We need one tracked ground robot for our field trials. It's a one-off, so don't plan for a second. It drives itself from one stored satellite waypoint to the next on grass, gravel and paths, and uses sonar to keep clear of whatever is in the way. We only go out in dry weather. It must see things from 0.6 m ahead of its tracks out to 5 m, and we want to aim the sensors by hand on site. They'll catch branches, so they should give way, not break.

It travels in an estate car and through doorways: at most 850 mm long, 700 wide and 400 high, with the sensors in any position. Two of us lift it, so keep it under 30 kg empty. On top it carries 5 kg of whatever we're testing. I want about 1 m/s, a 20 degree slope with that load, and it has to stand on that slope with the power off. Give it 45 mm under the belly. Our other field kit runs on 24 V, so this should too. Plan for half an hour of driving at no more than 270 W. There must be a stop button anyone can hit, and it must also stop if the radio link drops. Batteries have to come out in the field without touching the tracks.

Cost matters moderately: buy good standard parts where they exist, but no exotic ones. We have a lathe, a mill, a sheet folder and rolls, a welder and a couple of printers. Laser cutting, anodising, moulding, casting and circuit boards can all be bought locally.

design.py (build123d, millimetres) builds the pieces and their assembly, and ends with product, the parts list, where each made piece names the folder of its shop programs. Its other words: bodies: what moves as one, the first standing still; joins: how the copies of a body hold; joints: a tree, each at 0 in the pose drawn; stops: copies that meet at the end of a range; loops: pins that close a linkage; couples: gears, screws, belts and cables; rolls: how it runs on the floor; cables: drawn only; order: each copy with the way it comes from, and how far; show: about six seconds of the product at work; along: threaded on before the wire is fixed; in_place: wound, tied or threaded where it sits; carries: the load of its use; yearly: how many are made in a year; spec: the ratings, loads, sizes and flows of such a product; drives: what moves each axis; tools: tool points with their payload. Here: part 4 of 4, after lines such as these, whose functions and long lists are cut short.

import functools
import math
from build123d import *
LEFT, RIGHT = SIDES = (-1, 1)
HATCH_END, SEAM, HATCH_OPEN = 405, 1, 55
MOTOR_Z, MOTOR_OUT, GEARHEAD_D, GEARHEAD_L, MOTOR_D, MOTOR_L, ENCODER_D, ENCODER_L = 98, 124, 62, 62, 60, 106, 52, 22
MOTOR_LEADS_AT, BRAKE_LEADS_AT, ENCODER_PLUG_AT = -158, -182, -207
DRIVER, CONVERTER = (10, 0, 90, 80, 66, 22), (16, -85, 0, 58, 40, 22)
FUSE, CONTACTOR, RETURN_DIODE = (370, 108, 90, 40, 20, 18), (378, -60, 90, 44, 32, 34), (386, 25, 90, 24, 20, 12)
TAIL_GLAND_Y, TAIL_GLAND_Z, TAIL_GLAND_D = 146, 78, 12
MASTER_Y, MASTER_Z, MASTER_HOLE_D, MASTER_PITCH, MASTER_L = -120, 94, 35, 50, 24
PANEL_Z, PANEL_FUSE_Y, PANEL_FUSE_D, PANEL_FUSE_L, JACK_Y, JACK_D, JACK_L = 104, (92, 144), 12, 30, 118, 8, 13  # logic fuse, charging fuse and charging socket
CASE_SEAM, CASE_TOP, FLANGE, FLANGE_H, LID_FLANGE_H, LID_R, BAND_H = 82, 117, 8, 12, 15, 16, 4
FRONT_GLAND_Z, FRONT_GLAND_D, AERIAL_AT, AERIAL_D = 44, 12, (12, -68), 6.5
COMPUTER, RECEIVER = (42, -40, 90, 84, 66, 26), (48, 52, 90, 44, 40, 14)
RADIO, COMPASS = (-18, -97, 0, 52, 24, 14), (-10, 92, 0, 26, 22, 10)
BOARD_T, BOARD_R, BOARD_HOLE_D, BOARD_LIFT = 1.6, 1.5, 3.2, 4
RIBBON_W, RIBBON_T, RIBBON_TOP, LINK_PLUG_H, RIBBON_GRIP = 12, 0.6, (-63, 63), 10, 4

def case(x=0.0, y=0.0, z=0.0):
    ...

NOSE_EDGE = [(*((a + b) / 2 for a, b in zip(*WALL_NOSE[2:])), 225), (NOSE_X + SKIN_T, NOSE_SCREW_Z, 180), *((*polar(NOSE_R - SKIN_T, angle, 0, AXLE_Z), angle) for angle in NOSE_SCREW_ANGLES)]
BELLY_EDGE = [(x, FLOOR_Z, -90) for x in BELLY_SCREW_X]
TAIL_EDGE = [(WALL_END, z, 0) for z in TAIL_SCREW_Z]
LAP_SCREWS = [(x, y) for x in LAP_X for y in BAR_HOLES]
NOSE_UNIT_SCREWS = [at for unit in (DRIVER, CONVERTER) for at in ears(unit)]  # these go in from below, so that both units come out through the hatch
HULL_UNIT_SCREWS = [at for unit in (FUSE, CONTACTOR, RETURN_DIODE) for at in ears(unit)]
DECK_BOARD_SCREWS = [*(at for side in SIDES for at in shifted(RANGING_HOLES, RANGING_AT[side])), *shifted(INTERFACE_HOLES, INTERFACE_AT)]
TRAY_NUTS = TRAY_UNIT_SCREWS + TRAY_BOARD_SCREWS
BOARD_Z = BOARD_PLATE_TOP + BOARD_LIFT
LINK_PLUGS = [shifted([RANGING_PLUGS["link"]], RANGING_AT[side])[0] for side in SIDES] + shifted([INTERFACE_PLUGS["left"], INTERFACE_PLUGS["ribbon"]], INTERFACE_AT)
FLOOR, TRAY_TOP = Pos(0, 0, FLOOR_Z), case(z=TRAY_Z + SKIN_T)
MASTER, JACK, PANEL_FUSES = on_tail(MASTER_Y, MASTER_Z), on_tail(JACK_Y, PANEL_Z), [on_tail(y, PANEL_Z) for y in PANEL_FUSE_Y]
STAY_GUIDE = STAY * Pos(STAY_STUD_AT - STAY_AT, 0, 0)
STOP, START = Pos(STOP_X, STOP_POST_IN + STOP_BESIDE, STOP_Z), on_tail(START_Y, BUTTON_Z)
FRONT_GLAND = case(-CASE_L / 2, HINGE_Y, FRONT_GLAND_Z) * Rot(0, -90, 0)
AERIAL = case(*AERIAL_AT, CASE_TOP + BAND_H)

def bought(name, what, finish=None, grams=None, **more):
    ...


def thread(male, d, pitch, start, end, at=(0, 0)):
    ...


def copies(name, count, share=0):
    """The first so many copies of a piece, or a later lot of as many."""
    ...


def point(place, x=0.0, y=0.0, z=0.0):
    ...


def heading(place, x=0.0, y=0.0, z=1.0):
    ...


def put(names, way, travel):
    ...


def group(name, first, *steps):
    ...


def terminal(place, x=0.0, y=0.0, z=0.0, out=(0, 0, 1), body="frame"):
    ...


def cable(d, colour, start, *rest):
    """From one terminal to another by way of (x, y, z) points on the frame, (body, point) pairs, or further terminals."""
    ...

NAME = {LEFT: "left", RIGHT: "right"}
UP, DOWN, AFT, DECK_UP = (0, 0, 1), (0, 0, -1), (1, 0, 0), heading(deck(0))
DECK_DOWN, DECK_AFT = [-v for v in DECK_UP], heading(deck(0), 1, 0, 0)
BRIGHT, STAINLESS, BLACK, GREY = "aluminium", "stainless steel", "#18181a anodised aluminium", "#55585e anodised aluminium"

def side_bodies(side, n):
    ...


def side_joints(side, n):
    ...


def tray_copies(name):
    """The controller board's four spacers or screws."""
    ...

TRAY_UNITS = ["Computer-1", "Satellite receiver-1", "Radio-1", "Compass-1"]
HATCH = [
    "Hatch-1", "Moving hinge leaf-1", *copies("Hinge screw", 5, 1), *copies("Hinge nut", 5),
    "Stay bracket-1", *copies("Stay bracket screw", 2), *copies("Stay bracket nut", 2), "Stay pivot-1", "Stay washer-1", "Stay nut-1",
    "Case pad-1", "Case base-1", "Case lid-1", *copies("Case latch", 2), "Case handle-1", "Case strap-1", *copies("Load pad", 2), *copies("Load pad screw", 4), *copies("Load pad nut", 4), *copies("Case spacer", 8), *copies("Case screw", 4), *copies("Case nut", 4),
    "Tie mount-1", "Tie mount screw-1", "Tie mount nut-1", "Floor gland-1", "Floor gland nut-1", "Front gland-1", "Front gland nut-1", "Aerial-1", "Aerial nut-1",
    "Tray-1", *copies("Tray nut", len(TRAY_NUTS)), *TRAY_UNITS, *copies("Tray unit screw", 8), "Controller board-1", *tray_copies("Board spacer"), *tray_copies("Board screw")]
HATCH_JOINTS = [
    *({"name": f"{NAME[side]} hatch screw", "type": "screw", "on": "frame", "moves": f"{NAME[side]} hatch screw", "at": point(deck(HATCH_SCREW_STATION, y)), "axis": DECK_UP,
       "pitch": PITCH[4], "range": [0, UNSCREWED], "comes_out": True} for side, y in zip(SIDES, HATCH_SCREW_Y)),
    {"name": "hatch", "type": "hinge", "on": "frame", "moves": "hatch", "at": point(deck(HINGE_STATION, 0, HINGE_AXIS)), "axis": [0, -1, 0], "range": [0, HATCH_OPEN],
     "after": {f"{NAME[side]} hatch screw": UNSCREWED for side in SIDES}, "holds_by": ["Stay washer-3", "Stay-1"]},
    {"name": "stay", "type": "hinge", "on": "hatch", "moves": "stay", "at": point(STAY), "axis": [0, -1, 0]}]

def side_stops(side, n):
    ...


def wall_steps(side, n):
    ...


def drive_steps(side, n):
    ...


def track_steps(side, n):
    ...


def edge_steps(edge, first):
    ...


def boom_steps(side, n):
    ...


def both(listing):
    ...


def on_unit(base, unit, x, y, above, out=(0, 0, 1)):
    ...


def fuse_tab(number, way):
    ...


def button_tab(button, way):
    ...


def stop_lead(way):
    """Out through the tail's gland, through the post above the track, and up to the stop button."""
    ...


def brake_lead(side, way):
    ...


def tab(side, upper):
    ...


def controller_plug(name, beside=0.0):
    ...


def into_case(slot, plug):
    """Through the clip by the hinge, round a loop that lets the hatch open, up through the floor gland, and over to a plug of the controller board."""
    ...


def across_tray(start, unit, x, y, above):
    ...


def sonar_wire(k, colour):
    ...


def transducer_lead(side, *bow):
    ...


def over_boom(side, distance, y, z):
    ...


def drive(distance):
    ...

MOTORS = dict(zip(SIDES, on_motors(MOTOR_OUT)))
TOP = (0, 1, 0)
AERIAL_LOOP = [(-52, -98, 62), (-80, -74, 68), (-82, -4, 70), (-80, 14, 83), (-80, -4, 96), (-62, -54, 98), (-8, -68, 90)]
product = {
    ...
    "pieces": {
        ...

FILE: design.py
        **bought("Tail gland", "cable gland M12 x 1.5 with two-hole seal", "black plastic", 5, threads=[thread(True, TAIL_GLAND_D, 1.5, 0, -9)]),
        **bought("Tail gland nut", "gland lock nut M12 x 1.5", "black plastic", 1, threads=[thread(False, TAIL_GLAND_D, 1.5, 0, 5)]),
        **bought("Aerial", "button aerial 2.4 GHz on an SMA bulkhead", "chrome", 6, threads=[thread(True, AERIAL_D, 0.7, 0, -13)]),
        **bought("Aerial nut", "SMA bulkhead nut", "brass", 1, threads=[thread(False, AERIAL_D, 0.7, 0, 3)]),
        **bought("Computer", "single-board computer 5 V 5 W in a finned housing", "aluminium", 150),
        **bought("Satellite receiver", "satellite receiver 5 V 0.3 W with patch aerial, USB", "light grey plastic", 35),
        **bought("Radio", "radio modem 2.4 GHz 5 V 0.5 W, USB", "blue plastic", 25), **bought("Compass", "electronic compass 5 V 0.1 W", "black plastic", 10),
        **bought("Transducer", "electrostatic ultrasonic transducer 50 kHz, 43 mm", "#d9b46a brass", 9),
        **bought("Sonar plug", "keyed four-way header with crimp housing, 2.5 mm pitch", "white plastic", 2),
        **bought("Link plug", "shrouded four-way header with crimp housing, 2.5 mm pitch", "light grey plastic", 1),
        **bought("Ribbon", "flat cable, four-way, 2.5 mm pitch", "white plastic", 2, flexible=True),
        **bought("Board spacer", "nylon spacer 3.2 x 6 x 4", "white plastic", 0.1),

        # Screws in tapped holes and plain nuts are set with medium thread lock; hatch screws and lock screws, which are undone often, have a nylon patch.
        # The case's screws are bedded in silicone. Of each pair of pivot nuts, the first sets the disc spring and the second jams it.
        **bought("Stay bracket screw", "ISO7380 M4x10", STAINLESS), **bought("Stay bracket nut", "ISO10511 M4", STAINLESS), **bought("Stay pivot", "ISO7380 M5x14", STAINLESS),
        **bought("Stay stud", "ROD M5x25", STAINLESS), **bought("Stay stud nut", "ISO4032 M5", STAINLESS), **bought("Stay washer", "NYLON M5", "white plastic"),
        **bought("Stay spring seat", "ISO7089 M5", STAINLESS), **bought("Stay disc spring", "disc spring DIN 2093, 10 x 5.2 x 0.5, 0.75 high", "blackened steel", 0.2),
        **bought("Lap screw", "ISO7380 M3x6", STAINLESS), **bought("Nose unit screw", "ISO7380 M3x6", STAINLESS), **bought("Tension screw", "ISO4017 M8x25", "zinc steel"),
        **bought("Stay nut", "ISO7040 M5", STAINLESS), **bought("Wall plug", "ISO4026 M5x6", STAINLESS),
        **bought("Post washer", "ISO7089 M4", STAINLESS), **bought("Post screw", "ISO7380 M4x10", STAINLESS), **bought("Post hole plug", "ISO4026 M4x6", STAINLESS),
        **bought("Load pad screw", "ISO7380 M4x20", STAINLESS), **bought("Load pad nut", "ISO10511 M4", STAINLESS),
        **bought("Clip screw", "ISO7380 M4x8", STAINLESS), **bought("Tray nut", "CLINCH M3", "zinc steel"),
        **bought("Belly screw", "ISO7380 M3x10", STAINLESS), **bought("Skin screw", "ISO7380 M3x10", STAINLESS), **bought("Bar screw", "ISO7380 M4x16", STAINLESS), **bought("Hinge screw", "ISO7380 M4x10", STAINLESS),
        **bought("Hinge nut", "ISO10511 M4", STAINLESS), **bought("Hatch screw", "ISO7380 M4x10", STAINLESS), **bought("Spacer screw", "ISO7380 M6x16", STAINLESS), **bought("Facing screw", "ISO7380 M3x8", STAINLESS),
        **bought("Truss screw", "ISO4762 M6x25", STAINLESS), **bought("Housing screw", "ISO7380 M5x14", STAINLESS), **bought("Bracket washer", "ISO7089 M6", STAINLESS),
        **bought("Wheel screw", "ISO7380 M6x20", "blackened steel"), **bought("Bracket screw", "ISO7380 M6x12", STAINLESS),
        **bought("Motor screw", "ISO7380 M5x14", STAINLESS), **bought("Motor sprocket screw", "ISO4026 M5x5", STAINLESS), **bought("Axle sprocket screw", "ISO4026 M5x8", STAINLESS),
        **bought("Clamp screw", "ISO7380 M3x8", STAINLESS), **bought("Hull unit screw", "ISO7380 M3x6", STAINLESS), **bought("Switch screw", "ISO7380 M4x12", STAINLESS), **bought("Switch nut", "ISO10511 M4", STAINLESS),
        **bought("Case screw", "ISO4762 M5x35", STAINLESS), **bought("Case nut", "ISO7040 M5", STAINLESS), **bought("Tray unit screw", "ISO7380 M3x8", STAINLESS),
        **bought("Deck bolt", "ISO4017 M4x50", STAINLESS), **bought("Deck rod", "ROD M4x78", "brass"), **bought("Deck nut", "ISO4032 M4", STAINLESS),
        **bought("Pillar screw", "ISO7380 M4x30", STAINLESS), **bought("Board screw", "ISO7380 M3x10", STAINLESS), **bought("Boom stop screw", "ISO7380 M4x12", STAINLESS),
        **bought("Disc spring", "disc spring DIN 2093, 20 x 8.2 x 0.9, 1.45 high", "blackened steel", 1.8),
        **bought("Pivot nut", "ISO4035 M8", STAINLESS), **bought("Root set screw", "ISO4026 M6x20", STAINLESS), **bought("Head set screw", "ISO4026 M6x6", STAINLESS),
        **bought("Boom stud", "ROD M8x48", STAINLESS), **bought("Jam nut", "ISO4032 M8", STAINLESS), **bought("Dome nut", "DIN1587 M8", STAINLESS),
        **bought("Lock screw", "ISO4762 M5x10", STAINLESS), **bought("Sensor screw", "ISO7380 M3x8", STAINLESS)},
    "bodies": {"frame": ["Belly-1"], **side_bodies(LEFT, 1), **side_bodies(RIGHT, 2), "hatch": HATCH, "stay": ["Stay-1"]},
    "joins": [
        *([f"{name}-{n}", f"Bearing housing-{n}", "press"] for name in ("Bearing outer ring", "Lip seal") for n in (1, 2)),
        *([f"Bearing inner ring-{n}", f"Drive axle-{n}", "press"] for n in (1, 2)),
        *([f"Bearing outer ring-{m + 2}", f"Truss-{(m + 1) // 2}", "press"] for m in range(1, 5)),
        *([f"Idler bearing outer ring-{m}", f"Idler hub-{(m + 1) // 2}", "press"] for m in range(1, 5)),
        *([f"Circlip-{n}", f"Idler axle-{n}", "snap"] for n in (1, 2)),
        *([sleeve, f"{'Drive' if m % 2 else 'Idler'} wheel-{(m + 1) // 2}", "press"] for m in range(1, 5) for sleeve in copies("Web sleeve", 4, m - 1)),
        *([nut, "Tray-1", "press"] for nut in copies("Tray nut", len(TRAY_NUTS))),
        *([f"Transducer-{n}", f"Sensor plate-{n}", "glue"] for n in (1, 2)),  # a bead of silicone round the flange
        *([f"Battery pad-{n}", f"Battery tray-{n}", "glue"] for n in (1, 2)),  # self-adhesive
        # of each plug only the header is soldered, and the housing pulls off
        ["Sonar plug-1", "Interface board-1", "solder"],
        *([plug, card, "solder"] for plug, card in zip(copies("Link plug", 4), [*copies("Ranging board", 2), *["Interface board-1"] * 2])),
        ["Ribbon-1", "Link plug-2", "crimp"], ["Ribbon-1", "Link plug-4", "crimp"],
        ["Case strap-1", "Case lid-1", "tie"]],  # it is closed by its hook-and-loop ends
    "joints": both(side_joints) + HATCH_JOINTS,
    "stops": [*both(side_stops), {"joint": "hatch", "at": 0, "between": ["Hatch-1", "Hatch bar-1"]}, {"joint": "hatch", "at": HATCH_OPEN, "between": ["Stay-1", "Stay stud-1"]}],
    "loops": [{"between": ["stay", "frame"], "type": "slot", "at": point(STAY_GUIDE), "axis": [0, -1, 0], "along": DECK_AFT}],
    "couples": both(lambda side, n: [
        {"follows": f"{NAME[side]} motor", "drive": f"{NAME[side]} wheel", "between": [f"Motor sprocket-{n}", f"Axle sprocket-{n}"], "belt": f"{NAME[side].title()} chain-1"},
        {"follows": f"{NAME[side]} idler", "drive": f"{NAME[side]} wheel", "between": [f"Idler wheel-{n}", f"Drive wheel-{n}"], "belt": f"Track-{n}"}]),
    # Planetary gearhead and chain: 0.318 N m x 18 x 2 at 78% gives 8.9 N m; the driver's limit of 12 A gives 20 N m; 3000 rpm / 36 is 500 degrees a second, 1 m/s.
    # With its payload on a slope of 20 degrees it needs 8.8 N m a side to climb, and 6.3 to stand. Without current each brake holds 0.4 N m x 36 = 14.4 N m.
    "drives": both(lambda side, n: [{"joint": f"{NAME[side]} wheel", "by": [f"Gearmotor-{n}", f"Gearmotor shaft-{n}"], "rated": 8.9, "peak": 20, "speed": 500, "brake": True}]),
    "tools": [{"on": "Case lid-1", "at": point(case(z=CASE_TOP + BAND_H)), "payload_kg": 5}],
    "rolls": {"along": [-1, 0, 0], "wheels": []},

    # Rails:
    #   24 V, 24 A peak: batteries in series, 30 A fuse, master switch, contactor, driver; 4 mm2 leads. They hold 256 Wh; half an hour at 270 W takes 135.
    #     The return diode leads braking current from the contactor's outlet back to the main fuse when contactor or master switch is open.
    #   24 V, 2 A: from the contactor's inlet by a 2.5 mm2 lead to the 3 A logic fuse, and on to the converter and the stop chain
    #   29.2 V, 2 A: from the charging socket through its own 3 A fuse to the main fuse's outlet, ahead of the master switch
    #   5 V, 5 A: converter to the controller board, which feeds computer, compass, encoders and sonars; receiver and radio hang on the computer's USB
    # Each gearmotor: one channel of the driver, by a 2.5 mm2 pair. Each encoder: the controller board, by a four-core lead.
    # Stop chain: logic fuse, stop button, start button with the contactor's auxiliary contact across it, the controller board's first relay
    #   (held in by a hardware timer for half a second after each fresh radio message), contactor's coil. Once broken it stays open until the start button is pressed.
    #   The controller reads the chain's voltage: it drops its run when the chain breaks, and stops the robot when the batteries are low.
    # Both brakes, 0.5 A: from the end of the stop chain through the controller board's second relay. They close when the chain breaks or the robot stands.
    # Each transducer: its ranging board, by a coaxial lead; the ranging boards: the interface board; that: the controller board, by four wires.
    "cables": [
        cable(4.2, "black", tab(LEFT, False), (366, 0, 72), tab(RIGHT, False)),
        cable(4.2, "red", tab(RIGHT, True), (365, 44, 119), (369, 76, 112), on_unit(FLOOR, FUSE, -14, 0, 8)),
        cable(4.2, "red", on_unit(FLOOR, FUSE, 14, 0, 6, (0, -1, 0)), (394, 114, 80), (402, 80, 70), (402, 0, 68), (402, -62, 70), (396, -88, 76), terminal(MASTER, 0, -9, -MASTER_L - 6, (1, 0, 0))),
        cable(4.2, "red", terminal(MASTER, 0, 9, -MASTER_L - 8, DOWN), (356, -114, 103), (348, -96, 102), (356, -79, 100), on_unit(FLOOR, CONTACTOR, -13, 5, 6, (0, 1, 0))),
        cable(4.2, "red", on_unit(FLOOR, CONTACTOR, 13, 5, 6, (1, 0, 0)), (364, -18, 100), terminal(Pos(342, -3, 102), out=(-1, 0, 0)), (290, -3, 106), (236, -3, 128), (180, -3, 146), (70, -5, 142),
              on_unit(FLOOR, DRIVER, -5, -26, 8)),
        cable(4.2, "black", tab(LEFT, True), (354, -20.3, 118), (358.3, -10.2, 117), (354, -0.2, 116), terminal(Pos(344, 4, 116), out=(-1, 0, 0)), (290, 3, 118), (236, 3, 134), (180, 4, 147), (70, 5, 142),
              on_unit(FLOOR, DRIVER, 5, -26, 8)),
        cable(3.6, "red", on_unit(FLOOR, CONTACTOR, 13, 5, 6, (1, 0, 0)), (376, -24, 90), (383, -6, 79), on_unit(FLOOR, RETURN_DIODE, -7, 0, 6, (-1, 0, 0))),
        cable(3.6, "red", on_unit(FLOOR, RETURN_DIODE, 7, 0, 6, (1, 0, 0)), (388, 70, 77), (388, 104, 86), on_unit(FLOOR, FUSE, 14, 0, 7, (0, -1, 0))),
        *(cable(3.6, colour, on_unit(FLOOR, DRIVER, 20 + y, -26, 8), (68, 27 + y, 158), terminal(MOTORS[LEFT], 0, MOTOR_D / 2 + 4, MOTOR_LEADS_AT - y * 0.6, TOP))
          for y, colour in ((-5, "red"), (5, "black"))),
        *(cable(3.6, colour, on_unit(FLOOR, DRIVER, y - 20, -26, 8), (70, y - 24, 150), (145, y - 28, 160), terminal(MOTORS[RIGHT], 0, MOTOR_D / 2 + 4, MOTOR_LEADS_AT + y * 0.6, TOP))
          for y, colour in ((-5, "red"), (5, "black"))),
        cable(3.6, "red", on_unit(FLOOR, CONTACTOR, -13, 5, 8), (372, -54, 122), (372, 0, 126), (356, 50, 112), (360, 82, 104), fuse_tab(0, -1)),
        cable(3.6, "red", on_unit(FLOOR, FUSE, 14, 0, 6, (0, 1, 0)), (354, 124, 84), (347, 132, 94), (356, 139, 103), fuse_tab(1, -1)),
        cable(2, "red", fuse_tab(1, 1), (374, 144, 112), (380, 126, 112), terminal(JACK, 2, 0, -JACK_L, DOWN)),
        cable(2, "black", terminal(JACK, -2, 0, -JACK_L, DOWN), (384, 110, 112), (378, 70, 122), (368, 10, 122), (360, -20, 122), tab(LEFT, True)),
        cable(2.2, "red", fuse_tab(0, 1), (362, 90, 112), (352, 56, 126), (356, 14, 126), terminal(Pos(338, -3, 123), out=(-1, 0, 0)), (280, -3, 128), (200, -12, 152), (60, -80, 146),
              on_unit(FLOOR, CONVERTER, 5, -15, 8)),
        cable(2.2, "black", on_unit(FLOOR, DRIVER, 5, -26, 8), (26, -20, 118), (8, -80, 116), on_unit(FLOOR, CONVERTER, -5, -15, 8)),
        cable(3.2, "orange", on_unit(FLOOR, CONVERTER, 0, 15, 8), (4, -36, 134), (6, 24, 160), *into_case(3, "supply")),
        cable(3, "grey", on_unit(FLOOR, DRIVER, 0, 27, 8), (-8, 22, 140), (20, 34, 168), *into_case(2, "driver")),
        cable(3, "grey", terminal(MOTORS[LEFT], 0, ENCODER_D / 2 + 4, ENCODER_PLUG_AT, TOP), (70, 60, 166), *into_case(1, "left encoder")),
        cable(3, "grey", terminal(MOTORS[RIGHT], 0, ENCODER_D / 2 + 4, ENCODER_PLUG_AT, TOP), (170, -56, 154), (140, -14, 164), (70, 32, 172), *into_case(0, "right encoder")),
        cable(2, "yellow", fuse_tab(0, 1), (372, 102, 100), (376, 124, 94), (386, 144, 85), *stop_lead(1)),
        cable(2, "yellow", button_tab(START, -1), (367, 55, 87), (375, 74, 88), (383, 96, 92), (386, 120, 93), (391, 136, 86), *stop_lead(-1)),
        cable(2, "yellow", button_tab(START, -1), (362, 40, 102), (362, 4, 102), (366, -14, 106), (378, -40, 114), on_unit(FLOOR, CONTACTOR, 12, -11, 8)),
        cable(2, "yellow", button_tab(START, 1), (364, 50, 108), (374, 10, 113), (382, -44, 117), on_unit(FLOOR, CONTACTOR, 4, -11, 8)),
        cable(2, "yellow", button_tab(START, 1), (356, 48, 96), (352, 16, 95), terminal(Pos(338, 4, 95), out=(-1, 0, 0)), (270, 4, 108), (222, 4, 140), (150, 18, 162),
              (66, 36, 178), *into_case(4, "stop")),
        cable(2, "blue", on_unit(FLOOR, CONTACTOR, -4, -11, 8), (378, -52, 117), (362, -16, 129), terminal(Pos(338, 3, 125), out=(-1, 0, 0)), (280, 3, 132), (200, 8, 156), (68, 32, 180),
              *into_case(5, "stop")),
        cable(2, "black", on_unit(FLOOR, CONTACTOR, -12, -11, 8), (380, -66, 116), (362, -36, 118), tab(LEFT, True)),
        cable(2, "white", brake_lead(LEFT, 1), (76, 50, 172), *into_case(6, "stop")),
        cable(2, "white", brake_lead(LEFT, 1), (116, 44, 152), (164, -40, 152), brake_lead(RIGHT, 1)),
        cable(2, "black", brake_lead(LEFT, -1), (108, 42, 148), (158, -42, 148), brake_lead(RIGHT, -1)),
        cable(2, "black", brake_lead(LEFT, -1), (78, 48, 148), (44, 14, 126), on_unit(FLOOR, DRIVER, 5, -26, 8)),
        across_tray(controller_plug("computer"), COMPUTER, 0, 26, 7), across_tray(controller_plug("compass"), COMPASS, 0, 0, 6),
        across_tray(on_unit(TRAY_TOP, COMPUTER, 26, 26, 7), RECEIVER, 0, 15, 6), across_tray(on_unit(TRAY_TOP, COMPUTER, -26, 26, 7), RADIO, 14, 0, 6),
        # the aerial's lead is 350 long, and lies in a loop along the lid's hinge, so that the lid opens
        cable(2, "black", on_unit(TRAY_TOP, RADIO, -16, 0, 8), *(("hatch", point(case(), *at)) for at in AERIAL_LOOP), terminal(AERIAL, 0, 0, -13, DOWN, "hatch")),
        *(sonar_wire(k, colour) for k, colour in enumerate(("red", "blue", "yellow", "red"))),
        *(cable(1.6, colour, terminal(Pos(*LINK_PLUGS[0], BOARD_Z), 0, y, BOARD_T + LINK_PLUG_H), (-18 - y, y - 35, 292 + y), terminal(Pos(*LINK_PLUGS[2], BOARD_Z), 0, y, BOARD_T + LINK_PLUG_H))
          for y, colour in ((-3.8, "white"), (-1.3, "white"), (1.3, "red"), (3.8, "red"))),
        # the leads are not tied to the booms; what the left one needs at full reach lies in a loop under the board plate
        transducer_lead(LEFT, (-38, -16, 284), (-64, -12, 274), (-70, -10, 254), (-54, -4, 245), (-32, 0, 244), (-20, -12, 244), (-32, -23, 244), (-60, -25, 244), over_boom(LEFT, 100, -14, 0),
                        over_boom(LEFT, 126, 8, 14), over_boom(LEFT, 144, 38, 22)),
        transducer_lead(RIGHT, (-16, 40, 283), (-8, 60, 274), (-18, 80, 266), over_boom(RIGHT, 26, 8, 16), over_boom(RIGHT, 70, 8, 34), over_boom(RIGHT, 130, 12, 18), over_boom(RIGHT, 182, 30, 22))],
    "order": [
        {"put": ["Belly-1"]}, *both(wall_steps), put("@left wall", UP, 30), put("@right wall", UP, 30), put(copies("Belly screw", 2 * len(BELLY_EDGE)), DOWN, 15),
        *both(drive_steps),
        put(["Motor driver-1", "Converter-1", "Fuse holder-1", "Contactor-1", "Return diode-1"], UP, 170),
        put(copies("Nose unit screw", len(NOSE_UNIT_SCREWS)), DOWN, 15), put(copies("Hull unit screw", len(HULL_UNIT_SCREWS)), UP, 170),
        group("clip bar", "Cross bar-2", put("Harness clip-1", DOWN, 15), put("Clip screw-1", DOWN, 15)),
        put("Cross bar-1", UP, 50), put("@clip bar", UP, 70), put(["Cross bar-3", "Hatch bar-1"], DECK_UP, 30), *both(lambda side, n: [put(copies("Bar screw", 8, n - 1), (0, side, 0), 25)]),
        put("Nose skin-1", (0, -1, 0), 480), *edge_steps(NOSE_EDGE, 0),
        group("tail", "Tail skin-1", put("Master switch-1", AFT, 40), put(copies("Switch screw", 2), AFT, 20), put(copies("Switch nut", 2), (-1, 0, 0), 15),
              put("Start button-1", AFT, 45), put("Stop button nut-2", (-1, 0, 0), 40), put("Tail gland-1", AFT, 25), put("Tail gland nut-1", (-1, 0, 0), 15),
              put([*copies("Panel fuse", 2), "Charging socket-1"], AFT, 40), put([*copies("Panel fuse nut", 2), "Socket nut-1"], (-1, 0, 0), 35)),
        put("@tail", AFT, 60), *edge_steps(TAIL_EDGE, len(NOSE_EDGE)), put(copies("Lap screw", len(LAP_SCREWS)), DOWN, 15),
        group("stop post", "Stop post-1", put("Stop button-1", UP, 45), put("Stop button nut-1", DOWN, 40)),
        put(copies("Post hole plug", 3), (0, -1, 0), 15), put(copies("Post washer", 3), (0, 1, 0), 15), put("@stop post", (0, 1, 0), 15), put(copies("Post screw", 3), (0, 1, 0), 20),
        put(copies("Battery tray", 2), UP, 170), put(copies("Battery pad", 2), UP, 170), put(copies("Battery", 2), UP, 170),
        put(copies("Battery clamp", 2), UP, 170), put(copies("Clamp screw", 8), UP, 170),
        group("case", "Case base-1", put("Case handle-1", DECK_AFT, 25), put("Tie mount-1", (0, -1, 0), 15),
              put("Tie mount screw-1", (0, -1, 0), 20), put("Tie mount nut-1", (0, 1, 0), 15),
              put("Floor gland-1", DECK_DOWN, 15), put("Floor gland nut-1", DECK_UP, 90),
              put("Front gland-1", heading(FRONT_GLAND), 25), {"put": ["Front gland nut-1"], "path": [heading(FRONT_GLAND, 0, 0, -15), heading(case(), 0, 0, 60)]}),
        group("tray", "Tray-1", put(copies("Tray nut", len(TRAY_NUTS)), DECK_DOWN, 10), put(TRAY_UNITS, DECK_UP, 15), put(copies("Tray unit screw", 8), DECK_UP, 40),
              put(tray_copies("Board spacer"), DECK_UP, 40), put("Controller board-1", DECK_UP, 40), put(tray_copies("Board screw"), DECK_UP, 40)),
        group("lid", "Case lid-1", put("Aerial-1", DECK_UP, 20), put("Aerial nut-1", DECK_DOWN, 45), put(copies("Load pad", 2), DECK_UP, 15),
              put(copies("Load pad screw", 4), DECK_UP, 25), put(copies("Load pad nut", 4), DECK_DOWN, 45)),
        group("hatch", "Hatch-1", put(["Fixed hinge leaf-1", "Moving hinge leaf-1"], DECK_UP, 10), put(copies("Hinge screw", 5, 1), DECK_UP, 15), put(copies("Hinge nut", 5), DECK_DOWN, 15),
              put("Stay bracket-1", DECK_DOWN, 15), put(copies("Stay bracket screw", 2), DECK_UP, 15), put(copies("Stay bracket nut", 2), DECK_DOWN, 20),
              put("Stay washer-1", (0, -1, 0), 10), put("Stay-1", (0, -1, 0), 10), put("Stay pivot-1", (0, -1, 0), 20), put("Stay nut-1", (0, 1, 0), 20),
              # these six go on the stay's stud later, while the hatch is held open
              put("Stay washer-2", (0, -1, 0), 10), put("Stay stud nut-1", (0, -1, 0), 10),
              *(put(name, (0, 1, 0), 15) for name in ("Stay washer-3", "Stay spring seat-1", "Stay disc spring-1", "Stay nut-2")),
              put("Case pad-1", DECK_UP, 20), put(copies("Case spacer", 4), DECK_UP, 20), put("@case", DECK_UP, 40), put(copies("Case spacer", 4, 1), DECK_UP, 90),
              put("@tray", DECK_UP, 90), put(copies("Case screw", 4), DECK_UP, 110), put(copies("Case nut", 4), DECK_DOWN, 15), put("@lid", DECK_UP, 20),
              put(copies("Case latch", 2), DECK_AFT, 25), {"put": ["Case strap-1"], "in_place": "threaded"}),
        put("@hatch", DECK_UP, 60), put(copies("Hinge screw", 5), DECK_UP, 15),
        put("Stay stud-1", (0, -1, 0), 30), put("Wall plug-1", (0, 1, 0), 15), put(copies("Hatch screw", 2), DECK_UP, 15),
        put(copies("Deck rod", 2), UP, 50), put(copies("Deck leg", 4), UP, 80),
        *both(boom_steps),
        group("boom plate", "Boom plate-1", put(copies("Boom stop", 2), UP, 15), put(copies("Boom stop screw", 4), DOWN, 15), put("@left boom", UP, 40), put("@right boom", UP, 40),
              put(copies("Disc spring", 2), DOWN, 15), *(put(nut, DOWN, 15) for nut in copies("Pivot nut", 4))),
        put("@boom plate", UP, 60), put(copies("Deck bolt", 2), UP, 60), put(copies("Deck nut", 2), UP, 40), put(copies("Deck nut", 2, 1), UP, 20),
        put(copies("Pillar", 2), UP, 30),
        put("Board plate-1", UP, 20), put(copies("Deck nut", 2, 2), UP, 15), put(copies("Pillar screw", 2), UP, 35),
        put(copies("Board spacer", len(DECK_BOARD_SCREWS)), UP, 15), put([*copies("Ranging board", 2), "Interface board-1"], UP, 15),
        put(copies("Board screw", len(DECK_BOARD_SCREWS)), UP, 15), put(["Sonar plug-1", *copies("Link plug", 4)], UP, 15), put("Ribbon-1", UP, 15),
        *both(track_steps)],
    "show": [
        {"move": {"left boom": 25, "right boom": -20, "left reach": 45, "right reach": -25, "left head": -30, "right head": 50}, "seconds": 1.5},
        {"move": drive(700), "seconds": 2},
        {"move": drive(300), "seconds": 1.2},
        {"move": {"left boom": 0, "right boom": 0, "left reach": 0, "right reach": 0, "left head": 0, "right head": 0}, "seconds": 1.3}],
    "carries": [{"on": ["Case lid-1"], "newtons": 50}],
    "spec": {"size": [None, 600, None], "grams": 26000, "volts": 24, "watts": 270, "run_hours": 0.5},
}
